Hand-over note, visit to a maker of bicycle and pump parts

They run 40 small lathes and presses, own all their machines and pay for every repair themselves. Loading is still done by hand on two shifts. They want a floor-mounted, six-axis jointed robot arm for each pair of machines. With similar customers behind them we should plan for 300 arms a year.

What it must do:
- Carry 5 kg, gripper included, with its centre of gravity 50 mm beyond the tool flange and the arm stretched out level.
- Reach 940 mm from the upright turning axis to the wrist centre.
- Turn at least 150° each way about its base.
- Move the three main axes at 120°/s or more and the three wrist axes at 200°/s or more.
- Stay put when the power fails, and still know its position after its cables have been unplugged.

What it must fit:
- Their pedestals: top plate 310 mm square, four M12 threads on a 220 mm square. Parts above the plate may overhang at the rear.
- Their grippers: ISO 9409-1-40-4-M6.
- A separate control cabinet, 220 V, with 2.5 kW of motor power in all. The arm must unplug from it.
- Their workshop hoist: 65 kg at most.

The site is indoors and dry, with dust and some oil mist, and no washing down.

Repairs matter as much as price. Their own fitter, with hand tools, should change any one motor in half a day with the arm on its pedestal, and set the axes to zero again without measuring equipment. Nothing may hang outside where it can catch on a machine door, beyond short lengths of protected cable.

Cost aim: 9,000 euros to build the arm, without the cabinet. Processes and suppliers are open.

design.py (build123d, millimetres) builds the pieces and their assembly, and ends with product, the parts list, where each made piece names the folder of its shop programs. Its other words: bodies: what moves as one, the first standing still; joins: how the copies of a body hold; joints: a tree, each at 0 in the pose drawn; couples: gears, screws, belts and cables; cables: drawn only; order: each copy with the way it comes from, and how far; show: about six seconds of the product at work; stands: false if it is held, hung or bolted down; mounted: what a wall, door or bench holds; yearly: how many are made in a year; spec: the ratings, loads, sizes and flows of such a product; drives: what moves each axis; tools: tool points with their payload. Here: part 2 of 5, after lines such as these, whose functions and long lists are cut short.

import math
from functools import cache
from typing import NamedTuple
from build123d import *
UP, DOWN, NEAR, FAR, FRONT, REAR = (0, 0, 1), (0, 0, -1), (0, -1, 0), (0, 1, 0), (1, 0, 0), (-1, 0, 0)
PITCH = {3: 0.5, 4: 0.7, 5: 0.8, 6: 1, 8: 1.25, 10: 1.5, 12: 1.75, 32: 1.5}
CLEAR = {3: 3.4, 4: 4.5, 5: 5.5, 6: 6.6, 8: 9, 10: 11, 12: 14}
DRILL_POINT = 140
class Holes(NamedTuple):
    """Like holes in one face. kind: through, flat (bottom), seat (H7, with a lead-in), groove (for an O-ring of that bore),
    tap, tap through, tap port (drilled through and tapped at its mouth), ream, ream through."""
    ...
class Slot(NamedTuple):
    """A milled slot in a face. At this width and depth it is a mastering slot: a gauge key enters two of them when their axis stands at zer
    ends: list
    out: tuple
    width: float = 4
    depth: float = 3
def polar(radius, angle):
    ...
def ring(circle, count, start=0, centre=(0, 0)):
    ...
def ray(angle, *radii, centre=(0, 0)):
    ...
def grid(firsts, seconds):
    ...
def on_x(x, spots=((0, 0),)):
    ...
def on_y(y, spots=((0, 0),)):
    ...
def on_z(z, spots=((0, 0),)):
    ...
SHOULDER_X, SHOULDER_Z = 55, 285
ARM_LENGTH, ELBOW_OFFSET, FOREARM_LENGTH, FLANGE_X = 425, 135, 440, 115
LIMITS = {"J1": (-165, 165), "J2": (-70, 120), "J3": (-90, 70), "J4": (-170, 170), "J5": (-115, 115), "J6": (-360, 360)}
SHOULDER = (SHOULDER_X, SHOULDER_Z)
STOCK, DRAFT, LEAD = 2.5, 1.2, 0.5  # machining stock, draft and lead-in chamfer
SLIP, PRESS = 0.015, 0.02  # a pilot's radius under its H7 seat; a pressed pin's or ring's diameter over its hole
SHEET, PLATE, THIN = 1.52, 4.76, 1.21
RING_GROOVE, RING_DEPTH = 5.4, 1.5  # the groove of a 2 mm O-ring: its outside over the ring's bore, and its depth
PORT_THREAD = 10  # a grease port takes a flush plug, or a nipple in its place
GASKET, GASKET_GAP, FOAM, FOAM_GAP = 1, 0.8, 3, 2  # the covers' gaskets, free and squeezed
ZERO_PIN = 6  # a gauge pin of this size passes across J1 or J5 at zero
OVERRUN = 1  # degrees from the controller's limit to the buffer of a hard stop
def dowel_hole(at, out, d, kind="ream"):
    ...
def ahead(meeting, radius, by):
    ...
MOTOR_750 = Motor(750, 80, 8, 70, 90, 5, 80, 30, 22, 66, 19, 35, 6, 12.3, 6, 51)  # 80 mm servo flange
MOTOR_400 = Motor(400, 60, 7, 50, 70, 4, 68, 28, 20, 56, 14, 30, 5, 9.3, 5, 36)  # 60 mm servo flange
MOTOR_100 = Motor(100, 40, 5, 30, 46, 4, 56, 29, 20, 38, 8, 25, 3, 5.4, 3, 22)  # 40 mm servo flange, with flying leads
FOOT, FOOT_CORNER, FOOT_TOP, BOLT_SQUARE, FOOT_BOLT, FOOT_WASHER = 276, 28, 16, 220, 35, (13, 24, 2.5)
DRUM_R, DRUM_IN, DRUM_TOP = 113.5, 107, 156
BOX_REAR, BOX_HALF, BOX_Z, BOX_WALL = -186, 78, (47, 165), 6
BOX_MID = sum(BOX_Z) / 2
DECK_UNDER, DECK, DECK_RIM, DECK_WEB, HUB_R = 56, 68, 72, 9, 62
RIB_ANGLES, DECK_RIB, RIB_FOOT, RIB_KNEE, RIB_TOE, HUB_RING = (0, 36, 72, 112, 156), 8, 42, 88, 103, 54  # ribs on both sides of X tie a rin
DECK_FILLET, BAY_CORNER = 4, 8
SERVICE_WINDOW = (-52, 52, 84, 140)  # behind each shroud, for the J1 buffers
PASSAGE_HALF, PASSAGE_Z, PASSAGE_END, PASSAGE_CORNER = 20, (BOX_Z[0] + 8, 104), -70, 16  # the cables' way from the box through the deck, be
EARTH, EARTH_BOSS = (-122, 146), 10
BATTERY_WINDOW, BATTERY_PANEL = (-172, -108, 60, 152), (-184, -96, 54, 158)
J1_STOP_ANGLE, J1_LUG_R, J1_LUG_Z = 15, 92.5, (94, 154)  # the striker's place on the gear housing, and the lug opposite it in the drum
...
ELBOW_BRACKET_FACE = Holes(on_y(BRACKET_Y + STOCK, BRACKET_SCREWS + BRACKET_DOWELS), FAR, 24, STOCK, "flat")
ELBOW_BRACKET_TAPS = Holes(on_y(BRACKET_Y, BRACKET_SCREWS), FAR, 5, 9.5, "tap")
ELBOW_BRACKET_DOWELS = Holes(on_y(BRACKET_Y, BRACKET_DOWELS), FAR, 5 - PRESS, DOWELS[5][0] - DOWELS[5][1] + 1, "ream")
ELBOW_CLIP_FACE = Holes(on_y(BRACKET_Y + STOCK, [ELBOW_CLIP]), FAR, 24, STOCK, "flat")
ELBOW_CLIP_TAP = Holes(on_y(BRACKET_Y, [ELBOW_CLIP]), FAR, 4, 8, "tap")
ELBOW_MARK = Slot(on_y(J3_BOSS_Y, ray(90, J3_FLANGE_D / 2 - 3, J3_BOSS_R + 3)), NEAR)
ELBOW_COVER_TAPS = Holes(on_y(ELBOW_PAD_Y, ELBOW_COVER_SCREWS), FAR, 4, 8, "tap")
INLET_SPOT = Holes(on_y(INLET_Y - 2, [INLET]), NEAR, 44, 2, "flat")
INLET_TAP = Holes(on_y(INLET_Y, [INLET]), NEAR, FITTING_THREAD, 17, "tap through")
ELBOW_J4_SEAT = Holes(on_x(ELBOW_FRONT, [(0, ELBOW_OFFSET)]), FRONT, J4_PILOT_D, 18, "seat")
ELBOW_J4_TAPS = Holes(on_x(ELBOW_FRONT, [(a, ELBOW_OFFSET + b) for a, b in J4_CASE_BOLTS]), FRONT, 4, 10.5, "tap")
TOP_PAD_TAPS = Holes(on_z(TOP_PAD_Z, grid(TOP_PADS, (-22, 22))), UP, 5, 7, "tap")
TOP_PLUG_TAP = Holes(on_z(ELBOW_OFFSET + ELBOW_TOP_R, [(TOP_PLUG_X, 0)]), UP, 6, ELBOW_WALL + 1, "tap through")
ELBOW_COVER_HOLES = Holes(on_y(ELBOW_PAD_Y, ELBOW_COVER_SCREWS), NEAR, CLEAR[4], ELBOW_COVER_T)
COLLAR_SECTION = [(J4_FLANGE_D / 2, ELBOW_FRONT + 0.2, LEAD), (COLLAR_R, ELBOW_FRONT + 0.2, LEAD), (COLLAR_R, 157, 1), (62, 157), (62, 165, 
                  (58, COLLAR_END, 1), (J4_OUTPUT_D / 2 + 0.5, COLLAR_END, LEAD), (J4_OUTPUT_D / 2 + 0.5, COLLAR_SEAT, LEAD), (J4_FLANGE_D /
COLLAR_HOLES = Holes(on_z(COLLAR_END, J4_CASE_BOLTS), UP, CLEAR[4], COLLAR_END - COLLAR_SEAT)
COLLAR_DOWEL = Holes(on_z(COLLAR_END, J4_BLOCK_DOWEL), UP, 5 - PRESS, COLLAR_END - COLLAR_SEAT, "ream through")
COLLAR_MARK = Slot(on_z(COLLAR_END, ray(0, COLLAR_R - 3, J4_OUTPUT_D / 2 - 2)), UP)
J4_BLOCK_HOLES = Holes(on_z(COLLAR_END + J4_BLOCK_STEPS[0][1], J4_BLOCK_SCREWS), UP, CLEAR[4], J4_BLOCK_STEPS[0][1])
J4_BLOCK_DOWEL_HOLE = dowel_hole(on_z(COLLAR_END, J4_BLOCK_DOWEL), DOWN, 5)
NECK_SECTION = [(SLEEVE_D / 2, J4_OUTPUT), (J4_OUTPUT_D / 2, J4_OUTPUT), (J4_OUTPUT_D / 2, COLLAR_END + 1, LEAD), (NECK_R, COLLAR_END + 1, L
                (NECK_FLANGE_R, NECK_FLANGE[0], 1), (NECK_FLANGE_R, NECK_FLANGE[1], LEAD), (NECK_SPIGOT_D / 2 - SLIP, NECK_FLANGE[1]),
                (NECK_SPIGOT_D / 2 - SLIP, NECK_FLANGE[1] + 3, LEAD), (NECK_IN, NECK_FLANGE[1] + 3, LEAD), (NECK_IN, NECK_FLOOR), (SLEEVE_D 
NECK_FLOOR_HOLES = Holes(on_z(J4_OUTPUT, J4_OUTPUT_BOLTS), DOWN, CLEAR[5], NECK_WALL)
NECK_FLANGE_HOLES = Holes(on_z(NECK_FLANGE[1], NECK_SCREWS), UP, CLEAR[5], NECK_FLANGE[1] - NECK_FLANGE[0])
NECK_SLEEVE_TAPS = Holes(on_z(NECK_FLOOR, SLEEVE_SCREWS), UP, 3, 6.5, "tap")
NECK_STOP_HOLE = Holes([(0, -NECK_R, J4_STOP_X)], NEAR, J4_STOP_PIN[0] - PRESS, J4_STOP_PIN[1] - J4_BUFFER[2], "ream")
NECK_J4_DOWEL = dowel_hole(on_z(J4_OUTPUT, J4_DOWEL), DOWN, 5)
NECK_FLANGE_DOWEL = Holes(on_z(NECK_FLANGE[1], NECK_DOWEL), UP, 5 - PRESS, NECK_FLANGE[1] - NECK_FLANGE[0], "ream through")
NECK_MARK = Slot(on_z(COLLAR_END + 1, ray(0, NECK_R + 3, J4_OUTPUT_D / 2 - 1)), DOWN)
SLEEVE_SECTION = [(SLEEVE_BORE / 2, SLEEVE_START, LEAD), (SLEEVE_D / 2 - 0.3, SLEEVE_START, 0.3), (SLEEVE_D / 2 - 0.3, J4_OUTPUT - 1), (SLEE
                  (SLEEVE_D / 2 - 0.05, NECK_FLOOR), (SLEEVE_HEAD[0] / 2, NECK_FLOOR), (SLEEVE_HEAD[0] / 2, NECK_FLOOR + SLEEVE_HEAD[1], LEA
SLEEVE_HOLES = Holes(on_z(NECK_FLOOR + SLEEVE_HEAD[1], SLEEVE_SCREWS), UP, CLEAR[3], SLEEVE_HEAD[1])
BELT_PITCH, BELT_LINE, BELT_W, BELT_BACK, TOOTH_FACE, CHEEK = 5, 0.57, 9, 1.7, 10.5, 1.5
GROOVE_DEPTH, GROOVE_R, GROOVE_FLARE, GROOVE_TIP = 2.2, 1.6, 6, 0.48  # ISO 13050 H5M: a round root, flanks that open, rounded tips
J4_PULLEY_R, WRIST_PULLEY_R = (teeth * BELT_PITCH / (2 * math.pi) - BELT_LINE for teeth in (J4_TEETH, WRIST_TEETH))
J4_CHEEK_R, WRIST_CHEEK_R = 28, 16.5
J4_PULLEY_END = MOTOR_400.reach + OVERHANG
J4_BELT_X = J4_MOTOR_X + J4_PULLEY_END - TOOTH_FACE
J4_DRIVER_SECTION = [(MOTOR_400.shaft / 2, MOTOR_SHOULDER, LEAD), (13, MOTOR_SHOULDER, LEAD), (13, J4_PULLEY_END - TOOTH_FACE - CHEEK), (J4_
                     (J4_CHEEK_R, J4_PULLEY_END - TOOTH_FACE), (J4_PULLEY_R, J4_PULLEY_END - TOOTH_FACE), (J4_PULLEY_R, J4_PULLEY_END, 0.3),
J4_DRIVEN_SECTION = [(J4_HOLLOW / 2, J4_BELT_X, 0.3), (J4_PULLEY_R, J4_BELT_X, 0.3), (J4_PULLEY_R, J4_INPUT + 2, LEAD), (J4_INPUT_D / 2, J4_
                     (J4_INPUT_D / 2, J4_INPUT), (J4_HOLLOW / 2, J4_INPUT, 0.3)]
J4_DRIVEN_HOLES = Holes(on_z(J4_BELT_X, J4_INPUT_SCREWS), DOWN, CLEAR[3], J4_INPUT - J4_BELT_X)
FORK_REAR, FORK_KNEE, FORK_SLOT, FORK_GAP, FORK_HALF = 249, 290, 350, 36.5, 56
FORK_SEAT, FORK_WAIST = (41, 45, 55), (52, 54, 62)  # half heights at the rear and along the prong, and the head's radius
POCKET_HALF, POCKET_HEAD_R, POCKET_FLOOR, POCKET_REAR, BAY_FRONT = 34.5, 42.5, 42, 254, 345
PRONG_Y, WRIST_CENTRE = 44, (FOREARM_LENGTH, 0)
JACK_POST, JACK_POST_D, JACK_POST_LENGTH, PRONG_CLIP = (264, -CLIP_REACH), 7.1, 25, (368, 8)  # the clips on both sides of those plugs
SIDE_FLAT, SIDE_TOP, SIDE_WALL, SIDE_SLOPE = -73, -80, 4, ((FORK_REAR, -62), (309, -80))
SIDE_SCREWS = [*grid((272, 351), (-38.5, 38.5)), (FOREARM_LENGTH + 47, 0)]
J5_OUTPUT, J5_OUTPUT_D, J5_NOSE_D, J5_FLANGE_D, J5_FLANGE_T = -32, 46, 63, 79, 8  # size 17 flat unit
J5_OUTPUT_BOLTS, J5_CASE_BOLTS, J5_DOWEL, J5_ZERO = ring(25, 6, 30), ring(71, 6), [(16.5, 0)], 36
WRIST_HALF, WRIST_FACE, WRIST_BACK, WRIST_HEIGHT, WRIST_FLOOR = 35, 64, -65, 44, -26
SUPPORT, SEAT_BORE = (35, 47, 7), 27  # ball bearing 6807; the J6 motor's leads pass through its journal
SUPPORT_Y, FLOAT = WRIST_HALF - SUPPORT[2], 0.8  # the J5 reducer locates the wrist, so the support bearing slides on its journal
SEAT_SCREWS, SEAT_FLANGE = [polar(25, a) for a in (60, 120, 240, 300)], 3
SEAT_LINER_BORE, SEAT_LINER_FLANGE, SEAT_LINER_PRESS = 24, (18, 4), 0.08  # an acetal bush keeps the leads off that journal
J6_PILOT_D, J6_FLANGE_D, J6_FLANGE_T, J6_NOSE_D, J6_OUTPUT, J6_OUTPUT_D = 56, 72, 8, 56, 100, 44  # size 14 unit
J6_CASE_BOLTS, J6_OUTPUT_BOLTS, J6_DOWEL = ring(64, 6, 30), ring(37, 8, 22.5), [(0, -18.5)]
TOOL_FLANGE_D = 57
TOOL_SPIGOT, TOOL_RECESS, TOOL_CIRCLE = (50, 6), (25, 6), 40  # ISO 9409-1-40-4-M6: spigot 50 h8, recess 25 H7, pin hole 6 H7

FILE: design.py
JACK_POST_HOLE = Holes(on_z(SHEET, [JACK_POST]), UP, JACK_POST_D, SHEET, "ream through")
FORK_COVER_TAPS = [Holes(on_y(way * FORK_HALF, SIDE_SCREWS), out, 3, 8, "tap") for way, out in ((-1, NEAR), (1, FAR))]
SIDE_GRIP = 6
SIDE_HOLES = Holes(on_y(-FORK_HALF, SIDE_SCREWS), FAR, CLEAR[3], SIDE_GRIP + 1)
SIDE_SINKS = Holes(on_y(SIDE_FLAT, SIDE_SCREWS), NEAR, 6, -SIDE_FLAT - FORK_HALF - SIDE_GRIP, "flat")
WRIST_J5_SEAT = Holes(on_y(-WRIST_HALF), NEAR, J5_OUTPUT_D, WRIST_HALF + J5_OUTPUT, "seat")
WRIST_J5_HOLES = Holes(on_y(J5_OUTPUT, J5_OUTPUT_BOLTS), NEAR, CLEAR[5], WRIST_FLOOR - J5_OUTPUT)
WRIST_SUPPORT_SEAT = Holes(on_y(WRIST_HALF), FAR, SUPPORT[1] - PRESS, SUPPORT[2], "seat")
WRIST_SUPPORT_WAY = Holes(on_y(SUPPORT_Y), FAR, 43, 5, "flat")
WRIST_FLOOR_FACE = Holes(on_y(WRIST_FLOOR + STOCK), FAR, 40, STOCK, "flat")
WRIST_J6_SEAT = Holes(on_x(WRIST_FACE), FRONT, J6_PILOT_D, 18, "seat")
WRIST_J6_TAPS = Holes(on_x(WRIST_FACE, J6_CASE_BOLTS), FRONT, 4, 9.5, "tap")
WRIST_DOWEL = dowel_hole(on_y(J5_OUTPUT, J5_DOWEL), NEAR, 4, "ream through")._replace(depth=WRIST_FLOOR - J5_OUTPUT)
WRIST_ZERO = Holes(on_y(WRIST_HALF, [(J5_ZERO, 0)]), FAR, ZERO_PIN, 6.5, "ream")
WRIST_MARK = Slot(on_x(WRIST_FACE, ray(-90, WRIST_HEIGHT + 3, WRIST_HEIGHT - 4)), FRONT)
SEAT_SECTION = [(SEAT_BORE / 2, SUPPORT_Y, LEAD), (SUPPORT[0] / 2 - SLIP, SUPPORT_Y, LEAD), (SUPPORT[0] / 2 - SLIP, WRIST_HALF + FLOAT), (SUPPORT[0] / 2 + 1 - SLIP, WRIST_HALF + FLOAT, 0.3),
                (SUPPORT[0] / 2 + 1 - SLIP, PRONG_Y), (30, PRONG_Y, 0.3), (30, PRONG_Y + SEAT_FLANGE, 0.3), (SEAT_BORE / 2, PRONG_Y + SEAT_FLANGE, LEAD)]
SEAT_HOLES = Holes(on_z(PRONG_Y + SEAT_FLANGE, SEAT_SCREWS), UP, CLEAR[4], SEAT_FLANGE)
SEAT_LINER_R, SEAT_LINER_TOP = (SEAT_BORE + SEAT_LINER_PRESS) / 2, PRONG_Y + SEAT_FLANGE + SEAT_LINER_FLANGE[1]
SEAT_LINER_SECTION = [(SEAT_LINER_BORE / 2, SUPPORT_Y - 1, 0.6), (SEAT_LINER_R, SUPPORT_Y - 1, LEAD), (SEAT_LINER_R, PRONG_Y + SEAT_FLANGE), (SEAT_LINER_FLANGE[0], PRONG_Y + SEAT_FLANGE, 0.3),
                      (SEAT_LINER_FLANGE[0], SEAT_LINER_TOP, 1), (SEAT_LINER_BORE / 2, SEAT_LINER_TOP, 3.5)]
TOOL_BACK, TOOL_FLOOR, TOOL_STEP = J6_OUTPUT - 2, FLANGE_X - TOOL_RECESS[1], FLANGE_X - TOOL_SPIGOT[1]
TOOL_SECTION = [(5, J6_OUTPUT), (J6_OUTPUT_D / 2, J6_OUTPUT), (J6_OUTPUT_D / 2, TOOL_BACK, LEAD), (TOOL_FLANGE_D / 2, TOOL_BACK, LEAD), (TOOL_FLANGE_D / 2, TOOL_STEP, 1),
                (TOOL_SPIGOT[0] / 2 - 0.01, TOOL_STEP), (TOOL_SPIGOT[0] / 2 - 0.01, FLANGE_X, LEAD), (TOOL_RECESS[0] / 2, FLANGE_X, LEAD), (TOOL_RECESS[0] / 2, TOOL_FLOOR), (5, TOOL_FLOOR)]
TOOL_SINKS = Holes(on_z(FLANGE_X, J6_OUTPUT_BOLTS), UP, 6, 4, "flat")
TOOL_HOLES = Holes(on_z(FLANGE_X - TOOL_SINKS.depth, J6_OUTPUT_BOLTS), UP, CLEAR[3], FLANGE_X - TOOL_SINKS.depth - J6_OUTPUT)
TOOL_TAPS = Holes(on_z(FLANGE_X, ring(TOOL_CIRCLE, 4, 45)), UP, 6, 10, "tap")
TOOL_PIN = Holes(on_z(FLANGE_X, [(0, TOOL_CIRCLE / 2)]), UP, 6, 7, "ream")
TOOL_DOWEL = dowel_hole(on_z(J6_OUTPUT, J6_DOWEL), DOWN, 3)
TOOL_MARK = Slot(on_z(TOOL_BACK, ray(-90, TOOL_FLANGE_D / 2 + 3, TOOL_FLANGE_D / 2 - 2)), DOWN)


# ================================================================ sketches and features
def side(y):
    """The sketch plane across Y: its x is X and its y is Z."""
    return Plane.XZ.offset(-y)


def outline(corners):
    """A polygon; a third number rounds that corner."""
    area = sum(a[0] * b[1] - b[0] * a[1] for a, b in zip(corners, corners[1:] + corners[:1]))
    with BuildSketch() as sketch:
        Polygon(*[c[:2] for c in corners[::1 if area > 0 else -1]], align=None)
        for x, y, radius in (c for c in corners if len(c) == 3 and c[2]):
            fillet(sketch.vertices().sort_by_distance((x, y, 0))[0], radius)
    return sketch.sketch


def oblong(x0, x1, y0, y1, radius=0):
    return outline([(x0, y0, radius), (x1, y0, radius), (x1, y1, radius), (x0, y1, radius)])


def discs(radius, spots=((0, 0),)):
    with BuildSketch() as sketch:
        with Locations(*spots):
            Circle(radius)
    return sketch.sketch


def sector(radii, angles):
    return (discs(radii[1]) - discs(radii[0])) & outline([(0, 0), *[polar(2 * radii[1], angle) for angle in angles]])


def inset(shape, by):
    with BuildSketch() as sketch:
        add(shape)
        offset(amount=-by)
    return sketch.sketch


def chamfered(section):
    """The points of a lathe section (r, z); a third number chamfers that corner."""
    points = []
    for before, corner, after in zip(section[-1:] + section[:-1], section, section[1:] + section[:1]):
        if len(corner) == 2:
            points.append(corner)
            continue
        for other in (before, after):
            share = corner[2] / math.dist(corner[:2], other[:2])
            points.append(tuple(a + (b - a) * share for a, b in zip(corner[:2], other[:2])))
    return points


def spun(section, at=Plane.XY, mode=Mode.ADD):
    """Revolves a lathe section about the z axis of a plane."""
    revolve(at * (Plane.XZ * outline(chamfered(section))), Axis(at.origin, at.z_dir), mode=mode)


def along_x(sketch, x0, x1, mode=Mode.ADD):
    extrude(Plane.YZ.offset(x0) * sketch, x1 - x0, dir=FRONT, mode=mode)


def along_y(sketch, y0, y1, mode=Mode.ADD):
    extrude(side(y0) * sketch, y1 - y0, dir=FAR, mode=mode)


def along_z(sketch, z0, z1, mode=Mode.ADD):
    extrude(Plane.XY.offset(z0) * sketch, z1 - z0, dir=UP, mode=mode)


def drafted(sketch, height, draft=DRAFT, edge=0):
    """A block that narrows upward, with its top edge rounded."""
    with BuildPart() as block:
        extrude(sketch.face(), height, dir=UP, taper=draft)
        if edge:
            fillet(block.faces().filter_by(Axis.Z).sort_by(Axis.Z)[-1].edges(), edge)
    return block.part


def drawn(sketch, y0, y1, draft=DRAFT, edge=0):
    """The same along Y, narrowing from y0 to y1."""
    block = drafted(sketch, abs(y1 - y0), draft, edge)
    return side(y0) * (block if y1 < y0 else block.mirror(Plane.XY))


def crowned(x0, x1, y0, y1, z0, z1, corner=0, edge=0):
    """A box that leaves a mould parted at y = 0: it has these sizes at its ends and swells toward the parting."""
    rise = max(-y0, y1) * math.tan(math.radians(DRAFT))
    with BuildPart() as block:
        along_z(outline([(x0, y0, corner), (x1, y0, corner), (x1 + rise, 0), (x1, y1, corner), (x0, y1, corner), (x0 - rise, 0)]), z0 - 10, z1 + 10)
        along_x(outline([(y0, z0, edge), (0, z0 - rise), (y1, z0, edge), (y1, z1, edge), (0, z1 + rise), (y0, z1, edge)]), x0 - 10, x1 + 10, Mode.INTERSECT)
    return block.part


def roots(body, axis, level):
    """The edges where something stands on the body's flat face at this level."""
    faces = body.faces().filter_by(axis).filter_by_position(axis, level - 0.01, level + 0.01)
    return ShapeList(edge for face in faces for wire in face.inner_wires() for edge in wire.edges())


def drilled_depth(holes):
    """How deep the drill's full diameter goes in a blind thread, a port or a reamed hole."""
    return holes.depth + (3 * PITCH[holes.d] if holes.kind == "tap" else 0.8 * (holes.kind == "ream"))


def drill_size(holes):
    if holes.kind.startswith("tap"):
        return round(holes.d - PITCH[holes.d] + 0.001, 1)
    return round(holes.d - 0.2, 1) if holes.kind.startswith("ream") else holes.d


def sink(*groups):
    """Cuts groups of holes into the piece that is being built."""
    tools = []
    for holes in groups:
        r, above = holes.d / 2, 0.3 if holes.kind.startswith("tap") else 0
        section = [(0, above), (r, above), (r, -holes.depth), (0, -holes.depth)]
        if holes.kind == "seat":
            section[1:2] = [(r + LEAD, 0), (r, -LEAD)]
        if holes.kind == "groove":
            section = [(r, 0), (r + RING_GROOVE / 2, 0), (r + RING_GROOVE / 2, -holes.depth), (r, -holes.depth)]
        if holes.kind == "tap port":
            section[2] = (r, -PORT_THREAD)
        if holes.kind in ("tap", "tap port", "ream"):
            core, floor = drill_size(holes) / 2, -drilled_depth(holes)
            section[3:] = [(core, section[2][1]), (core, floor), (0, floor - core / math.tan(math.radians(DRILL_POINT / 2)))]
        tool = Solid.revolve((Plane.XZ * outline(section)).face(), 360, Axis.Z)
        tools.append([Plane(point, z_dir=holes.out) * tool for point in holes.at])
    for group in tools:
        add(group, mode=Mode.SUBTRACT)


def slots(*cuts):
    """Cuts slots into the piece that is being built."""
    for cut in cuts:
        start, end = (Vector(point) for point in cut.ends)
        with BuildSketch() as plan:
            SlotCenterToCenter((end - start).length, cut.width)
        face = Plane((start + end) / 2, x_dir=end - start, z_dir=cut.out)
        extrude(face * plan.sketch, cut.depth, dir=-face.z_dir, mode=Mode.SUBTRACT)


def gasket(shape, holes, d, thickness=GASKET):
    with BuildPart() as part:
        along_z(shape - discs(d / 2, holes), 0, thickness)
    return part.part


def keyway(motor, z0, z1):
    along_z(oblong(0, motor.keyway, -motor.key / 2, motor.key / 2), z0, z1, Mode.SUBTRACT)


def spur_outline(teeth, first):
    """An involute gear of MODULE and 20 degrees, with a tooth at the angle first."""
    pitch_r, pressure = MODULE * teeth / 2, math.radians(20)
    base_r, root_r, tip_r = pitch_r * math.cos(pressure), pitch_r - 1.25 * MODULE, pitch_r + MODULE

    def half(r):
        angle = math.acos(min(base_r / r, 1))
        return math.degrees((math.pi * MODULE / 2 - BACKLASH) / (2 * pitch_r) + math.tan(pressure) - pressure - math.tan(angle) + angle)

    radii, middles = (root_r, pitch_r - 0.1 * MODULE, tip_r), [first + 360 * k / teeth for k in range(teeth)]
    with BuildSketch() as sketch:
        with BuildLine():
            for middle in middles:
                ThreePointArc(*[polar(r, middle - half(r)) for r in radii])
                ThreePointArc(*[polar(tip_r, middle + way * half(tip_r)) for way in (-1, 0, 1)])
                ThreePointArc(*[polar(r, middle + half(r)) for r in radii[::-1]])
                Line(polar(root_r, middle + half(root_r)), polar(root_r, middle + 360 / teeth - half(root_r)))
        make_face()
    return sketch.sketch


def groove_flank(radius):
    """Half a belt groove on the x axis: its root, the foot and the top of its flank, and where its tip's rounding meets the rim."""
    centre, along, across = Vector(radius - GROOVE_DEPTH + GROOVE_R, 0), Vector(polar(1, GROOVE_FLARE)), Vector(polar(1, GROOVE_FLARE + 90))
    start = centre + across * (GROOVE_R + GROOVE_TIP)
    tip = start + along * (math.sqrt(start.dot(along) ** 2 - start.length ** 2 + (radius - GROOVE_TIP) ** 2) - start.dot(along))
    return [(p.X, p.Y) for p in (Vector(radius - GROOVE_DEPTH, 0), centre + across * GROOVE_R, tip - across * GROOVE_TIP, tip.normalized() * radius)]


def belt_grooves(teeth, radius):
    root, *flank = groove_flank(radius)
    with BuildSketch() as groove:
        with BuildLine():
            for way in (-1, 1):
                foot, top, rim = ((x, way * y) for x, y in flank)
                RadiusArc(root, foot, way * GROOVE_R)
                Line(foot, top)
                RadiusArc(top, rim, -way * GROOVE_TIP)
                Polyline(rim, (radius + 1, rim[1]), (radius + 1, 0))
        make_face()
    with BuildSketch() as sketch:
        with PolarLocations(0, teeth):
            add(groove.sketch)
    return sketch.sketch


# ================================================================ base
@cache
def base_body():
    with BuildPart() as body:
        add(crowned(-FOOT / 2 + 2, FOOT / 2 - 2, -FOOT / 2, FOOT / 2, -STOCK, FOOT_TOP, FOOT_CORNER, 2))
        along_z(discs(DRUM_R), 5, DRUM_TOP)
        add(crowned(BOX_REAR - STOCK, -70, -BOX_HALF, BOX_HALF, *BOX_Z, edge=3))
        along_z(discs(DRUM_R), DRUM_TOP, BOX_Z[1] + 5, Mode.SUBTRACT)
    return body.part


def j1_lug():
    """A wedge whose flanks lie flat against the striker's buffers."""
    lean = math.radians(180 - LIMITS["J1"][1] - OVERRUN)
    flank = [(r, (r * math.sin(lean) - J1_STRIKER_HALF - J1_BUFFER[2]) / math.cos(lean)) for r in (J1_LUG_R, DRUM_R - 1)]
    return Rot(0, 0, J1_STOP_ANGLE + 180) * outline(flank + [(r, -half) for r, half in flank[::-1]])


def deck_bays(floor):
    """The hollows between the ribs, from floor up to the deck."""
    height = DECK - DECK_WEB - floor
    lean = height * math.tan(math.radians(DRAFT))
    with BuildSketch() as plan:
        Circle(DRUM_IN + 0.5)
        Circle(HUB_R + 1 - lean, mode=Mode.SUBTRACT)
        for angle in sorted({way * angle for angle in RIB_ANGLES for way in (-1, 1)}):
            add(Rot(0, 0, angle) * oblong(0, DRUM_R, lean - DECK_RIB / 2, DECK_RIB / 2 - lean), mode=Mode.SUBTRACT)
        fillet(plan.vertices(), BAY_CORNER)
    return [Pos(0, 0, floor) * drafted(bay, height, edge=DECK_FILLET) for bay in plan.faces()]


@cache
def base_room():
    """Over and under the deck, the connector box and the windows."""
    floor = -20
    with BuildPart() as box:
        along_x(oblong(BOX_WALL - BOX_HALF, BOX_HALF - BOX_WALL, BOX_Z[0] + 5, BOX_Z[1] - 5, 17), BOX_REAR - 20, -80)
        along_z(discs(DRUM_IN + LUG_WALL) & oblong(EARTH[0] + 6.5, 0, -BOX_HALF, BOX_HALF), 0, TURRET_Z, Mode.SUBTRACT)
        along_y(discs(7, [EARTH]), -BOX_HALF, EARTH_BOSS - BOX_HALF, Mode.SUBTRACT)
        along_z(discs(ZERO_BOSS[0], ray(180, -J1_ZERO[0], -J1_ZERO[0] - 6)), ZERO_BOSS[1], BOX_Z[1], Mode.SUBTRACT)
    with BuildPart() as room:
        revolve(Plane.XZ * outline([
            (0, floor), (RIB_TOE, floor), (RIB_TOE - 0.5, 0), (RIB_KNEE, RIB_FOOT, 16), (HUB_RING + 0.5, RIB_FOOT, 2), (HUB_RING, DECK_UNDER - STOCK), (16, DECK_UNDER - STOCK),
            (16, DECK + STOCK), (52, DECK + STOCK), (52, DECK_RIM + STOCK), (HUB_R, DECK_RIM + STOCK), (HUB_R, DECK, DECK_FILLET - 0.5), (DRUM_IN, DECK, DECK_FILLET),
            (DRUM_IN, DRUM_TOP + 20), (0, DRUM_TOP + 20)]), Axis.Z)
        add(deck_bays(floor))
        along_z(j1_lug(), *J1_LUG_Z, Mode.SUBTRACT)
        along_y(discs(INLET_RIB, [(0, J1_INLET_Z)]) & oblong(-INLET_RIB, INLET_RIB, 0, DECK - 1), -DRUM_IN - 2, 2 - HUB_R, Mode.SUBTRACT)
        along_z(discs(7, HARNESS_SCREWS[1:]), DECK_UNDER - STOCK, DECK - 1, Mode.SUBTRACT)
        add(box.part)
        along_x(oblong(-PASSAGE_HALF, PASSAGE_HALF, *PASSAGE_Z, PASSAGE_CORNER), -125, PASSAGE_END - PASSAGE_CORNER)
        along_z(oblong(2 - DRUM_IN, PASSAGE_END, -PASSAGE_HALF, PASSAGE_HALF, PASSAGE_CORNER), RIB_FOOT, DECK_RIM)
        along_y(oblong(*SERVICE_WINDOW, 12), -DRUM_R - 10, DRUM_R + 10)
        along_y(oblong(*BATTERY_WINDOW, 6), BOX_HALF - 16, BOX_HALF + 10)
    return room.part


def make_base():
    with BuildPart() as part:
        add(base_body())
        add(base_room(), mode=Mode.SUBTRACT)
        split(bisect_by=Plane.XY)
        split(bisect_by=Plane.YZ.offset(BOX_REAR))
        sink(FOOT_HOLES, FOOT_SPOTS, FOOT_DOWELS, FOOT_JACKS, DECK_FACE, DECK_TOP, DECK_SEAT, DECK_BORE, DECK_GROOVE, DECK_RING, DECK_HOLES, DECK_TAPS)
        sink(DECK_SPOT, HARNESS_TAPS, DECK_DRAINS, DECK_RISER, DECK_PORT, DECK_DUCT, BASE_ZERO)
        sink(REAR_TAPS, PANEL_TAPS, EARTH_TAP, *SHROUD_TAPS)
        slots(DECK_DOWEL_SLOT)
    return part.part


def make_far_shroud():
    with BuildPart() as part:
        revolve(Rot(0, 0, SHROUD_SPAN[0]) * (Plane.XZ * oblong(DRUM_R, DRUM_R + SHEET, *SHROUD_Z)), Axis.Z, SHROUD_SPAN[1] - SHROUD_SPAN[0])
        sink(*[Holes([(*polar(DRUM_R + 2, angle), z)], (*polar(1, angle), 0), CLEAR[4], 3) for angle, z in SHROUD_SCREWS])
    return part.part


def make_near_shroud():
    with BuildPart() as part:
        add(make_far_shroud())
        mirror(about=Plane.XZ, mode=Mode.REPLACE)
    return part.part


PLATE_HOLES = [(y, z - BOX_MID) for _, y, z in REAR_TAPS.at]
PLATE_TAPS = Holes(on_z(PLATE, [(y + a, b) for y in PLUG_Y for a, b in PLUG_SCREWS]), UP, 4, PLATE, "tap through")


def make_connector_plate():
    with BuildPart() as part:
        with BuildSketch():
            RectangleRounded(*REAR_PLATE, 4)
            with Locations(*[(y, 0) for y in PLUG_Y]):
                RectangleRounded(*PLUG_CUTOUT, 2, mode=Mode.SUBTRACT)
            with Locations(*PLATE_HOLES):
                Circle(CLEAR[4] / 2, mode=Mode.SUBTRACT)
        extrude(amount=PLATE)
        sink(PLATE_TAPS)
    return part.part


def make_plate_gasket():
    (half_y, half_z), (room_y, room_z) = (size / 2 for size in REAR_PLATE), (BOX_HALF - BOX_WALL, BOX_Z[1] - 5 - BOX_MID)
    return gasket(oblong(-half_y, half_y, -half_z, half_z, 4) - oblong(-room_y, room_y, -room_z, room_z, 17), PLATE_HOLES, CLEAR[4])


def make_panel_gasket():
    return gasket(oblong(*BATTERY_PANEL, 4) - oblong(*BATTERY_WINDOW, 6), [(x, z) for x, _, z in PANEL_TAPS.at], CLEAR[4], FOAM)


PANEL_POSTS = Holes(on_z(SHEET, CLAMP_POSTS + BOARD_POSTS), UP, POST_D, SHEET, "ream through")


def make_battery_panel():
    with BuildPart() as part:
        with BuildSketch():
            add(oblong(*BATTERY_PANEL, 4))
            with Locations(*[(x, z) for x, _, z in PANEL_TAPS.at]):
                Circle(CLEAR[4] / 2, mode=Mode.SUBTRACT)
        extrude(amount=SHEET)
        sink(PANEL_POSTS)
    return part.part


def make_battery_clamp():
    inner, outer = CLAMP_HALF, CLAMP_HALF + SHEET
    half = [(inner, 0, CLAMP_BEND), (inner, -CLAMP_LIP), (outer, -CLAMP_LIP), (outer, SHEET, CLAMP_BEND + SHEET)]
    with BuildPart() as part:
        along_y(Pos(CELL_X, 0) * outline(half + [(-x, *more) for x, *more in half[::-1]]), *CLAMP_Z)
        along_z(discs(CLEAR[3] / 2, CLAMP_POSTS), 0, SHEET, Mode.SUBTRACT)
    return part.part


def make_battery_board():
    with BuildPart() as part:
        with BuildSketch():
            Rectangle(*BOARD_SIZE)
            with Locations(*BOARD_HOLES):
                Circle(1.6, mode=Mode.SUBTRACT)
        extrude(amount=BOARD_T)
    return part.part


def make_cable_tube():
    with BuildPart() as part:
        spun(TUBE_SECTION)
        sink(TUBE_HOLES)
    return part.part


def make_tube_liner():
    with BuildPart() as part:
        spun(LINER_SECTION)
        sink(LINER_HOLES, LINER_POCKETS)
    return part.part


# ================================================================ turret
def housing_outline():
    """The wall under the housing's flange, with J1's striker."""
    root = J1_STRIKER_END - J1_BUFFER[0]
    with BuildSketch() as sketch:
        Circle(HOUSING_R)
        add(oblong(0, J1_STRIKER_END, -J1_STRIKER_HALF, J1_STRIKER_HALF, 1))
        add(oblong(0, root, -J1_STRIKER_HALF - 2, J1_STRIKER_HALF + 2))
        add(discs(BULGE_R, [(root, way * (J1_STRIKER_HALF + BULGE_R)) for way in (-1, 1)]), mode=Mode.SUBTRACT)
    return Rot(0, 0, J1_STOP_ANGLE) * sketch.sketch

def make_gear_housing():
    with BuildPart() as part:
        spun(HOUSING_SECTION)
        along_z(discs(HOUSING_FLANGE_R + 1) - housing_outline(), J1_FLANGE_Z[1], HOUSING_DECK, Mode.SUBTRACT)
        sink(HOUSING_MOTOR_SEAT, HOUSING_PINION_ROOM, HOUSING_RING, HOUSING_INNER_TAPS, HOUSING_OUTER_TAPS)
        sink(HOUSING_CASE_TAPS, HOUSING_TURRET_TAPS, HOUSING_UNDER_SINK, HOUSING_UNDER_HOLE, HOUSING_DOWELS, HOUSING_BRIDGE_TAPS)
        sink(HOUSING_PORT, HOUSING_DUCT, HOUSING_RISER)
    return part.part


def tie_slots():
    with BuildSketch() as sketch:
        with GridLocations(TIE_SPAN, 0, 2, 1):
            RectangleRounded(TIE_SLOT[1], TIE_SLOT[0], 1)
    return sketch.sketch


def make_tie_bracket():
    back = BRIDGE_X + SHEET
    with BuildPart() as part:
        along_y(outline([(BRIDGE_X, 0, BRIDGE_BEND + SHEET), (BRIDGE_FOOT, 0), (BRIDGE_FOOT, SHEET), (back, SHEET, BRIDGE_BEND), (back, BRIDGE_RISE[1]), (BRIDGE_X, BRIDGE_RISE[1])]), -BRIDGE_HALF, BRIDGE_HALF)
        along_x(oblong(-BRIDGE_GAP, BRIDGE_GAP, -1, BRIDGE_RISE[0]), 0, BRIDGE_FOOT, Mode.SUBTRACT)
        along_x(Pos(0, BRIDGE_TIE) * tie_slots(), 0, BRIDGE_FOOT, Mode.SUBTRACT)
        along_z(discs(CLEAR[4] / 2, BRIDGE_SCREWS), 0, SHEET, Mode.SUBTRACT)
    return part.part


def make_pinion():
    with BuildPart() as part:
        along_z(spur_outline(PINION_TEETH, 0), 0, PINION_END + 1)
        spun(PINION_SECTION, mode=Mode.INTERSECT)
        keyway(MOTOR_750, 0, PINION_END)
    return part.part


def well_outline():
    x0, x1, y0, y1 = WELL
    return outline([(x0, y0, 19), (x1, y0, 6), (x1, y1, 6), (x0, y1, 19)])


def pedestal_outline(rear, near, far, wall=0):
    front, corner = PEDESTAL_FRONT - wall, PEDESTAL_CORNER - wall
    return outline([(rear, near, 6), (front, near, corner), (front, far, corner), (rear, far, 6)])


def j2_lugs():
    """The rear stop's block between barrel and tunnel, and the forward stop's between barrel and rim."""
    rear, forward = ([ahead(stop, r, J2_BUFFER[2]) for r in J2_LUG_R] for stop in J2_STOPS)
    roof, floor, heel = TUNNEL[1] + 15 - SHOULDER_Z, RIM_TOP - 1 - SHOULDER_Z, -16
    return [Pos(*SHOULDER) * outline(corners) for corners in (
        [*rear, (rear[1][0] - 3, roof), (rear[0][0] + 8, roof), (rear[0][0] + 8, rear[0][1] - 8)], [*forward, (forward[1][0], floor), (heel, floor), (heel, 5 - BARREL_R)])]


@cache
def turret_body():
    with BuildPart() as body:
        add(Pos(0, 0, TURRET_Z - STOCK) * drafted(discs(RIM_R), RIM_TOP - TURRET_Z + STOCK, 2, 3))
        along_z(pedestal_outline(-30, PEDESTAL_NEAR, BARREL_FAR - 1), RIM_TOP - 1, WELL_TOP - 2)
        fillet(roots(body, Axis.Z, RIM_TOP), PEDESTAL_BLEND)
        add(Pos(0, 0, RIM_TOP - 1) * drafted(well_outline(), WELL_TOP + STOCK - RIM_TOP + 1))
        along_y(discs(BARREL_R, [SHOULDER]), BARREL_LIP - STOCK, BARREL_FAR + STOCK)
        x, y = TURRET_SCREWS[2]
        notch = oblong(x - DRIVER_WAY, x + DRIVER_WAY, BARREL_LIP - 10, y + DRIVER_WAY, DRIVER_WAY - 1)
        along_z(notch, RIM_TOP + PEDESTAL_BLEND + 1, SHOULDER_Z, Mode.SUBTRACT)
        add(Pos(0, 0, SHOULDER_Z + BARREL_R) * drafted(inset(notch, -1), 30, 2).mirror(Plane.XY), mode=Mode.SUBTRACT)
        for lug in j2_lugs():
            along_y(lug, J2_LUG_Y, BARREL_NEAR + 4)
        along_z(discs(UNDER_BOSS[0], UNDER_SCREW), RIM_TOP - 1, RIM_TOP + UNDER_BOSS[1])
        along_y(outline(TUNNEL_SIDE), TUNNEL_MOUTH - 1.5, PEDESTAL_NEAR + 5)
        add(Pos(0, 0, RIM_TOP - 1) * drafted(oblong(-36, 4, 30, WELL[3] - 4.5, 6), 33))  # duct to the J1 motor's sockets
    return body.part


@cache
def turret_room():
    """The J1 motor's well, the cable ways and both ends of the barrel."""
    with BuildPart() as pedestal:
        along_z(pedestal_outline(-40, -39, BARREL_FAR - 7, 6), TURRET_Z - 20, WELL_TOP - 12)
        along_y(discs(BARREL_R - 0.5, [SHOULDER]), -60, 60, Mode.SUBTRACT)
    with BuildPart() as motor:
        add(drawn(discs(BARREL_IN, [SHOULDER]), BARREL_FAR + STOCK + 1, J2_MOTOR_Y - 3))
        for angle in range(0, 360, 90):
            add(drawn(Pos(*SHOULDER) * Rot(0, 0, angle) * oblong(54, BARREL_R + 8, -7.8, 7.8, 6.8), J2_MOTOR_Y - 4, BARREL_FAR + STOCK + 2), mode=Mode.SUBTRACT)
        add(drawn(discs(51.5, [SHOULDER]), J2_MOTOR_Y - 4, J2_MOTOR_Y + STOCK), mode=Mode.SUBTRACT)
    with BuildPart() as room:
        along_z(oblong(*WELL_MOUTH[:3], -WELL_MOUTH[2], 9), TURRET_Z - 20, RIM_TOP + 1)
        along_z(oblong(*WELL_MOUTH, 9), RIM_TOP + 1, WELL_TOP + 20)
        along_z(oblong(-45, -2, 20, 54.5, 6), RIM_TOP + 3, 206)
        add(pedestal.part)
        add(motor.part)
        along_z(oblong(8, 44, J2_MOTOR_Y + 4, BARREL_FAR - 8, 5), RIM_TOP + 10, 243)
        wide, start, knee, end = TUNNEL_FLARE
        spun([(0, start), (wide, start), (wide, knee), (TUNNEL_R, end), (TUNNEL_R, 20 - TUNNEL_MOUTH), (0, 20 - TUNNEL_MOUTH)], Plane.XZ.shift_origin((TUNNEL[0], 0, TUNNEL[1])))
        along_y(discs(J2_PILOT_D / 2 - STOCK, [SHOULDER]), BARREL_NEAR - 20, J2_BACK - STOCK)
        along_y(discs(TURRET_CRADLE.d / 2 - STOCK, [SHOULDER]), BARREL_LIP - 20, BARREL_NEAR - STOCK)
        along_y(discs(TURRET_SHAFT_WAY.d / 2 - STOCK, [SHOULDER]), J2_BACK - 10, BARREL_FAR)
    return room.part


WELL_FACING = (WELL[0] - 10, WELL[1] - 1.5, WELL[2] - 10, WELL[3] + 10)


def make_turret():
    with BuildPart() as part:
        add(turret_body())
        add(turret_room(), mode=Mode.SUBTRACT)
        split(bisect_by=Plane.XY.offset(TURRET_Z))
        along_z(oblong(*WELL_FACING), WELL_TOP, WELL_TOP + 10, Mode.SUBTRACT)
        along_y(discs(BARREL_R + 1, [SHOULDER]), BARREL_FAR, BARREL_FAR + 10, Mode.SUBTRACT)
        sink(TURRET_HOLES, TURRET_SPOTS, TURRET_UNDER_TAP, TURRET_DOWEL_HOLE, TURRET_ZERO, TURRET_CAP_TAPS, TUNNEL_SPOT, TUNNEL_TAP)
        sink(TURRET_LIP_FACE, TURRET_CRADLE, TURRET_SEAT, TURRET_CASE_TAPS, TURRET_PORT)
        sink(TURRET_MOTOR_FACE, TURRET_MOTOR_SEAT, TURRET_SEAL_SEAT, TURRET_SHAFT_WAY, TURRET_MOTOR_TAPS, TURRET_COVER_TAPS)
        slots(TURRET_DOWEL_SLOT, TURRET_MARK)
    return part.part


def cap_dome(radius):
    return outline([(J1_MOTOR[0] - radius, -radius, radius - 3), (J1_MOTOR[0] + radius, -radius, radius - 3),
                    (J1_MOTOR[0] + radius, CAP_SHIFT + radius, radius - 3), (J1_MOTOR[0] - radius, CAP_SHIFT + radius, radius - 3)])


@cache
def motor_cap_body():
    with BuildPart() as body:
        add(Pos(0, 0, WELL_TOP - STOCK) * drafted(inset(well_outline(), 1.5), CAP_FLANGE + STOCK, 2))
        add(Pos(0, 0, WELL_TOP + 1) * drafted(cap_dome(CAP_R), CAP_TOP - WELL_TOP - 1, edge=14))
    return body.part


@cache
def motor_cap_room():
    return Pos(0, 0, WELL_TOP - 4) * drafted(cap_dome(CAP_R - 3.8), CAP_TOP - WELL_TOP, edge=10)


def make_motor_cap():
    with BuildPart() as part:
        add(motor_cap_body())
        add(motor_cap_room(), mode=Mode.SUBTRACT)
        split(bisect_by=Plane.XY.offset(WELL_TOP))
        sink(CAP_HOLES)
    return part.part


def make_cap_gasket():
    return gasket(inset(well_outline(), 1.5) - oblong(*WELL_MOUTH, 9), CAP_SCREWS, CLEAR[4])


def make_shoulder_gasket():
    return gasket(discs(BARREL_R) - (discs(BARREL_IN) - discs(6.5, COVER_SCREWS)), COVER_SCREWS, CLEAR[6])


@cache
def shoulder_cover_body():
    notch = drafted(discs(COVER_NOTCHES.d / 2 - 1.5), COVER_NOTCH - 2, 1.5).mirror(Plane.XY)
    with BuildPart() as body:
        add(Pos(0, 0, BARREL_FAR - STOCK) * drafted(discs(BARREL_R + 0.5), COVER_END - BARREL_FAR + STOCK, 1, 10))
        add([Pos(*at) * notch for at in COVER_NOTCHES.at], mode=Mode.SUBTRACT)
    return body.part


@cache
def shoulder_cover_room():
    with BuildPart() as room:
        add(Pos(0, 0, BARREL_FAR - 5) * drafted(discs(BARREL_R + 0.5 - COVER_WALL), COVER_END - COVER_WALL - BARREL_FAR + 5, 1, 6))
        for angle in range(0, 360, 90):  # a pad behind each screw notch
            along_z(Rot(0, 0, angle) * oblong(51, 96, -15, 15, 14.5), COVER_END - COVER_NOTCH - 6, COVER_END, Mode.SUBTRACT)
    return room.part


def make_shoulder_cover():
    with BuildPart() as part:
        add(shoulder_cover_body())
        add(shoulder_cover_room(), mode=Mode.SUBTRACT)
        split(bisect_by=Plane.XY.offset(BARREL_FAR))
        sink(COVER_NOTCHES, COVER_HOLES)
    return part.part


# ================================================================ upper arm
def arm_outline():
    """Two hubs and a waist between them, joined by tangents."""
    def touch(centre, radius, way):
        to_waist = math.degrees(math.atan2(ARM_WAIST_Z - centre, ARM_WAIST))
        x, z = polar(radius, to_waist + way * math.degrees(math.acos(radius / math.hypot(ARM_WAIST, ARM_WAIST_Z - centre))))
        return x, centre + z

    (x0, z0), (x1, z1) = touch(0, ARM_FOOT_R, -1), touch(ARM_LENGTH, ARM_HEAD_R, 1)
    with BuildSketch() as sketch:
        with BuildLine():
            ThreePointArc((-x0, z0), (0, -ARM_FOOT_R), (x0, z0))
            FilletPolyline((x0, z0), (ARM_WAIST, ARM_WAIST_Z), (x1, z1), radius=1500)
            ThreePointArc((x1, z1), (0, ARM_LENGTH + ARM_HEAD_R), (-x1, z1))
            FilletPolyline((-x1, z1), (-ARM_WAIST, ARM_WAIST_Z), (-x0, z0), radius=1500)
        make_face()
    return sketch.sketch


def rib(wall, ramp):
    """The cable rib on the arm's outer face, or the channel inside it."""
    def plan(end, waist, past):
        z0, z1 = RIB_Z[0] - past, RIB_Z[1] + past
        with BuildSketch() as sketch:
            with BuildLine():
                ThreePointArc((end, z0), (waist, (z0 + z1) / 2), (end, z1))
                ThreePointArc((-end, z1), (-waist, (z0 + z1) / 2), (-end, z0))
                Line((end, z1), (-end, z1))
                Line((-end, z0), (end, z0))
            make_face()
        return sketch.sketch

    with BuildPart() as block:
        loft([side(ARM_OUTER + (0 if wall else 1)) * plan(RIB_ROOT[0] - wall, RIB_ROOT[1] - wall, RIB_RAMP + wall),
              side(RIB_TOP + wall) * plan(RIB_HALF - 0.7 * wall, RIB_HALF - 0.7 * wall - 1, ramp)], ruled=True)
    return block.part


@cache
def arm_body():
    with BuildPart() as body:
        add(drawn(arm_outline(), ARM_INNER + STOCK, ARM_OUTER, ARM_SLOPE, 4))
        add(rib(0, 0))
        fillet(roots(body, Axis.Y, ARM_OUTER).sort_by(SortBy.LENGTH)[-2:], 5)
    return body.part


@cache
def arm_room():
    """The cable way with its two hand holes, and pockets in both hubs."""
    with BuildPart() as room:
        add(drawn(oblong(-ARM_ROOM_HALF, ARM_ROOM_HALF, RIB_Z[0], RIB_Z[1], 12), ARM_INNER - ARM_INNER_WALL, ARM_OUTER + ARM_WALL, 4, 4))
        for z in TIE_BAR_Z:
            along_y(Pos(0, z) * oblong(*HAND_HOLE), ARM_INNER + 4, ARM_INNER - ARM_INNER_WALL - 1)
        along_y(discs(5.5, grid(TIE_BAR_SCREWS, TIE_BAR_Z)), ARM_OUTER, TIE_BAR_Y + STOCK, Mode.SUBTRACT)
        along_y(oblong(-19, 19, RIB_Z[0] + 4, RIB_Z[1] - 4, 4), ARM_OUTER - 0.5, ARM_OUTER + 12)
        add(rib(RIB_WALL, RIB_RAMP))
        add(drawn(oblong(*HUB_POCKET), ARM_INNER + 4, ARM_OUTER + 8, 2, 4))
        along_y(discs(J3_NOSE_D / 2 - 2, [ARM_HEAD]), ARM_INNER + 4, ARM_INNER - 16)
    return room.part


def make_upper_arm():
    with BuildPart() as part:
        add(arm_body())
        add(arm_room(), mode=Mode.SUBTRACT)
        split(bisect_by=side(ARM_INNER))
        sink(ARM_J2_SEAT, ARM_J2_HOLES, ARM_J2_SINKS, ARM_J3_NEST, ARM_J3_SEAT, ARM_J3_HOLES, ARM_J3_SINKS)
        sink(ARM_J2_DOWEL, ARM_J3_DOWEL, ARM_PORT, ARM_PORT_RING, ARM_J2_STOP_TAPS, ARM_J2_STOP_DOWELS, ARM_J3_STOP_TAP, ARM_COVER_TAPS, ARM_TIE_SPOTS, ARM_TIE_TAPS)
        along_y(discs(RELIEF_R, [RELIEF_CENTRE]), ARM_INNER - RELIEF_DEPTH, ARM_INNER, Mode.SUBTRACT)
        slots(*ARM_MARKS)
    return part.part


def make_j2_stop_dog():
    with BuildPart() as part:
        along_z(sector(J2_DOG_R, J2_DOG_SPAN), 0, J2_DOG_T)
        sink(J2_DOG_SINKS, J2_DOG_HOLES, J2_DOG_DOWEL_HOLES)
    return part.part


def make_arm_cover():
    with BuildPart() as part:
        with BuildSketch():
            RectangleRounded(*ARM_COVER, 6)
            with Locations(*ARM_COVER_SCREWS):
                Circle(CLEAR[3] / 2, mode=Mode.SUBTRACT)
        extrude(amount=THIN)
    return part.part


def make_tie_bar():
    with BuildPart() as part:
        with BuildSketch():
            RectangleRounded(*TIE_BAR, 4)
            with Locations(*[(x, 0) for x in TIE_BAR_SCREWS]):
                Circle(CLEAR[4] / 2, mode=Mode.SUBTRACT)
            add(tie_slots(), mode=Mode.SUBTRACT)
        extrude(amount=SHEET)
    return part.part


# ================================================================ elbow
def round_top(radius):
    """The elbow seen from the front: straight sides under a half-round top."""
    with BuildSketch() as sketch:
        add(oblong(-radius, radius, -100, ELBOW_OFFSET))
        add(discs(radius, [(0, ELBOW_OFFSET)]))
    return sketch.sketch


J4_AXIS = Plane.YZ.shift_origin((0, 0, ELBOW_OFFSET))


def rebate_outline(wall=0):
    """The J3 striker's way from one lug's face round to the other's."""
    rear, front = ([ahead(stop, r, J3_LUG_FACE + wall) for r in (40, 120)] for stop in J3_STOPS)
    between = [polar(150, J3_STRIKER_ANGLE + turn) for turn in (-50, 0, 40)]
    return (discs(REBATE_R[1] + wall) - discs(REBATE_R[0] - wall)) & outline([*rear, *between, *front[::-1]])


@cache
def elbow_body():
    with BuildPart() as body:
        add([drawn(outline(ELBOW_SIDE), 0, way * ELBOW_HALF, edge=4) for way in (-1, 1)])
        along_x(round_top(ELBOW_TOP_R), -100, 200, Mode.INTERSECT)
        spun([(0, 98), (58, 98), (COLLAR_R, ELBOW_FRONT - 4), (COLLAR_R, ELBOW_FRONT + STOCK), (0, ELBOW_FRONT + STOCK)], J4_AXIS)
        add(drawn(outline(ELBOW_PAD), 40, ELBOW_PAD_Y + STOCK))
        add(drawn(discs(J3_BOSS_R), 2 - ELBOW_HALF, J3_BOSS_Y, 35, 2))
        fillet([edge for edge in body.edges() if all(J3_BOSS_R - 3.5 < math.hypot(p.X, p.Z) < J3_BOSS_R + 1.5 and abs(p.Y + ELBOW_HALF) < 1.5 for p in (edge @ 0, edge @ 0.5, edge @ 1))], 6)
        add([drawn(Rot(0, 0, angle) * oblong(50, J3_LUG_R, -half, half, 2), -30, J3_BOSS_Y + 0.3) for angle, half in J3_LUGS])
        add(drawn(rebate_outline(), ARM_INNER, REBATE_Y), mode=Mode.SUBTRACT)
        add(drawn(discs(INLET_R + 3, [INLET]), -50, INLET_Y - 1.5, 16, 3))
        for x in TOP_PADS:
            add([drawn(oblong(x - 9, x + 9, TOP_PAD_Z - 22, TOP_PAD_Z + 0.5, 3), 0, way * 30, edge=2) for way in (-1, 1)])
        add([drawn(oblong(*NOSE_PAD, TOP_PAD_Z - 22, TOP_PAD_Z + 0.5, 3), 0, way * 12, edge=1.5) for way in (-1, 1)])
    return body.part


def elbow_opening():
    return inset(outline(ELBOW_PAD), ELBOW_LIP + 1) + oblong(*ELBOW_HATCH)


@cache
def elbow_room():
    inner, ((x0, z), (x1, _)), (dowel_x, dowel_z) = ELBOW_HALF - ELBOW_WALL, BRACKET_SCREWS, BRACKET_DOWELS[0]
    with BuildPart() as room:
        add([drawn(outline(ELBOW_ROOM), 0, way * inner, edge=3) for way in (-1, 1)])
        along_x(round_top(ELBOW_TOP_R - ELBOW_WALL), -100, 200, Mode.INTERSECT)
        along_y(discs(56, [(0, 0), (0, -6)]), -ELBOW_HALF, J3_MOTOR_Y - 2, Mode.SUBTRACT)
        along_y(discs(42), -ELBOW_HALF, J3_MOTOR_Y + STOCK, Mode.SUBTRACT)
        along_y(oblong(x0 - 7, x1 + 7, z - 7, z + 7, 6), -ELBOW_HALF, BRACKET_Y + STOCK, Mode.SUBTRACT)
        along_y(discs(7, [ELBOW_CLIP, BRACKET_DOWELS[0]]), -ELBOW_HALF, BRACKET_Y + STOCK, Mode.SUBTRACT)
        along_y(oblong(dowel_x - 7, dowel_x + 7, 0, dowel_z), -ELBOW_HALF, HUB_BAND_Y, Mode.SUBTRACT)  # a rib makes the dowel's boss one with the hub
        along_y(discs(HUB_BAND_R) & oblong(HUB_BAND_ENDS[0], 2 * HUB_BAND_R, HUB_BAND_ENDS[1], 2 * HUB_BAND_R), -ELBOW_HALF, HUB_BAND_Y, Mode.SUBTRACT)
        along_y(rebate_outline(ELBOW_WALL), -ELBOW_HALF, REBATE_Y + ELBOW_WALL, Mode.SUBTRACT)
        along_y(elbow_opening(), 40, ELBOW_PAD_Y + 20)
        along_x(discs(J4_PILOT_D / 2 - STOCK, [(0, ELBOW_OFFSET)]), 100, ELBOW_FRONT + 20)
        along_y(discs(J3_FLANGE_D / 2 - STOCK), J3_BOSS_Y - 20, J3_FLANGE_Y[1] - STOCK)
        along_y(discs(MOTOR_400.pilot / 2 - STOCK), J3_BOSS_Y, 0)
        along_y(discs(13, [INLET]), INLET_Y - 20, 0)
    return room.part


def make_elbow():
    with BuildPart() as part:
        add(elbow_body())
        add(elbow_room(), mode=Mode.SUBTRACT)
        split(bisect_by=side(ELBOW_PAD_Y))
        split(bisect_by=Plane.YZ.offset(ELBOW_FRONT), keep=Keep.BOTTOM)
        sink(ELBOW_RECESS, ELBOW_GROOVE, ELBOW_J3_SEAT, ELBOW_MOTOR_SEAT, ELBOW_CASE_TAPS, INLET_SPOT, INLET_TAP)
        sink(ELBOW_MOTOR_FACE, ELBOW_MOTOR_TAPS, ELBOW_BRACKET_FACE, ELBOW_BRACKET_TAPS, ELBOW_BRACKET_DOWELS, ELBOW_COVER_TAPS)
        sink(ELBOW_CLIP_FACE, ELBOW_CLIP_TAP, ELBOW_J4_SEAT, ELBOW_J4_TAPS, TOP_PAD_TAPS, TOP_PLUG_TAP)
        slots(ELBOW_MARK)
    return part.part

@cache
def elbow_cover_body():
    with BuildPart() as body:
        add(drawn(inset(outline(ELBOW_PAD), 0.8), ELBOW_PAD_Y - STOCK, ELBOW_PAD_Y + ELBOW_COVER_T, 2, 1))
        add(drawn(discs(ELBOW_DOME[0]), ELBOW_PAD_Y + 1, ELBOW_DOME[1], 3, 9))
        fillet(roots(body, Axis.Y, ELBOW_PAD_Y + ELBOW_COVER_T), 2.5)
    return body.part


@cache
def elbow_cover_room():
    return drawn(discs(ELBOW_DOME[0] - 4), ELBOW_PAD_Y - 4, ELBOW_DOME[1] - 4, 3, 5)


def make_elbow_cover():
    with BuildPart() as part:
        add(elbow_cover_body())
        add(elbow_cover_room(), mode=Mode.SUBTRACT)
        split(bisect_by=side(ELBOW_PAD_Y), keep=Keep.BOTTOM)
        sink(ELBOW_COVER_HOLES)
    return part.part


def make_elbow_gasket():
    return gasket(inset(outline(ELBOW_PAD), 0.8) - elbow_opening(), ELBOW_COVER_SCREWS, CLEAR[4])


BRACKET_MOTOR_TAPS = Holes(on_x(J4_MOTOR_X + PLATE, ring(MOTOR_400.circle, 4, 45, (0, J4_MOTOR_Z))), FRONT, 4, PLATE, "tap through")
BRACKET_CUT, BRACKET_PILOT = 76, MOTOR_400.pilot + 0.3
BRACKET_SLOTS = [Slot(on_y(BRACKET_Y, [(x, z + way * SLOT_TRAVEL / 2) for way in (-1, 1)]), NEAR, width, PLATE)
                 for spots, width in ((BRACKET_DOWELS, GUIDE_W), (BRACKET_SCREWS, CLEAR[5])) for x, z in spots]


def make_motor_bracket():
    """After bending, its foot is skimmed and slotted square to the motor's face."""
    face, back = J4_MOTOR_X, BRACKET_Y - BRACKET_SKIM
    with BuildPart() as part:
        along_z(outline([(BRACKET_HEEL, back), (face + PLATE, back, BRACKET_BEND + PLATE), (face + PLATE, BRACKET_TOP), (face, BRACKET_TOP),
                         (face, BRACKET_FOOT, BRACKET_BEND), (BRACKET_HEEL, BRACKET_FOOT)]), *BRACKET_Z)
        along_y(outline([(BRACKET_HEEL, BRACKET_Z[0]), (face - BRACKET_BEND - 3, BRACKET_Z[0]), (BRACKET_HEEL, BRACKET_CUT)]), back, BRACKET_FOOT, Mode.SUBTRACT)
        along_x(discs(BRACKET_PILOT / 2, [(0, J4_MOTOR_Z)]), face, face + PLATE, Mode.SUBTRACT)
        split(bisect_by=side(BRACKET_Y), keep=Keep.BOTTOM)
        slots(*BRACKET_SLOTS)
        sink(BRACKET_MOTOR_TAPS)
    return part.part


def make_collar():
    with BuildPart() as part:
        spun(COLLAR_SECTION)
        sink(COLLAR_HOLES, COLLAR_DOWEL)
        slots(COLLAR_MARK)
    return part.part


def j4_block_outline():
    return sector(J4_BLOCK_R, (90 - J4_BLOCK_SPAN, 90 + J4_BLOCK_SPAN))


def make_j4_stop_block():
    with BuildPart() as part:
        for (half, height), inner in zip(J4_BLOCK_STEPS, (0, 0, J4_FINGER_FROM)):
            along_z(j4_block_outline() & oblong(-half, half, inner, COLLAR_R), COLLAR_END, COLLAR_END + height)
        sink(J4_BLOCK_HOLES, J4_BLOCK_DOWEL_HOLE)
    return part.part


def make_j4_motor_pulley():
    with BuildPart() as part:
        spun(J4_DRIVER_SECTION)
        along_z(belt_grooves(J4_TEETH, J4_PULLEY_R), J4_PULLEY_END - TOOTH_FACE, J4_PULLEY_END, Mode.SUBTRACT)
        keyway(MOTOR_400, 0, J4_PULLEY_END)
    return part.part


def make_j4_input_pulley():
    with BuildPart() as part:
        spun(J4_DRIVEN_SECTION)
        along_z(belt_grooves(J4_TEETH, J4_PULLEY_R), J4_BELT_X, J4_BELT_X + TOOTH_FACE, Mode.SUBTRACT)
        sink(J4_DRIVEN_HOLES)
    return part.part


def make_pulley_cheek(radius=WRIST_CHEEK_R, screw=MOTOR_100.end):
    with BuildPart() as part:
        with BuildSketch():
            Circle(radius)
            Circle(CLEAR[screw] / 2, mode=Mode.SUBTRACT)
        extrude(amount=SHEET)
    return part.part


def make_j4_pulley_cheek():
    return make_pulley_cheek(J4_CHEEK_R, MOTOR_400.end)


# ================================================================ forearm
def make_neck():
    with BuildPart() as part:
        spun(NECK_SECTION)
        sink(NECK_FLOOR_HOLES, NECK_FLANGE_HOLES, NECK_SLEEVE_TAPS, NECK_STOP_HOLE, NECK_J4_DOWEL, NECK_FLANGE_DOWEL)
        slots(NECK_MARK)
    return part.part


def make_cable_sleeve():
    with BuildPart() as part:
        spun(SLEEVE_SECTION)
        sink(SLEEVE_HOLES)
    return part.part


def keyhole(rear, half, head, rear_half=None, corner=6, blend=25):
    """The forearm seen from the side: a bar that ends in a round head on the J5 axis."""
    knee = [(FORK_KNEE, half, 80)] if rear_half else []
    top = [(FOREARM_LENGTH, half), *knee, (rear, rear_half or half, corner)]
    with BuildSketch() as sketch:
        add(outline(top + [(x, -z, *more) for x, z, *more in top[::-1]]))
        add(discs(head, [WRIST_CENTRE]))
        joint = FOREARM_LENGTH - math.sqrt(head ** 2 - half ** 2)
        fillet([v for v in sketch.vertices() if abs(v.X - joint) < 0.01], blend)
    return sketch.sketch


def fork_outline(sizes, rear=FORK_REAR):
    return keyhole(rear, sizes[1], sizes[2], sizes[0])


@cache
def forearm_body():
    with BuildPart() as body:
        loft([side(-FORK_HALF - STOCK) * fork_outline(FORK_SEAT), side(0) * fork_outline(FORK_WAIST, FORK_REAR - 4), side(FORK_HALF + STOCK) * fork_outline(FORK_SEAT)])
        spun([(0, NECK_FLANGE[1] - STOCK), (NECK_FLANGE_R - 0.3, NECK_FLANGE[1] - STOCK), (NECK_FLANGE_R - 0.3, POCKET_REAR - 3), (48, POCKET_REAR + 4), (0, POCKET_REAR + 4)], Plane.YZ)
        along_z(oblong(FORK_SLOT, FOREARM_LENGTH + 90, -FORK_GAP, FORK_GAP, 2), -80, 80, Mode.SUBTRACT)
    return body.part
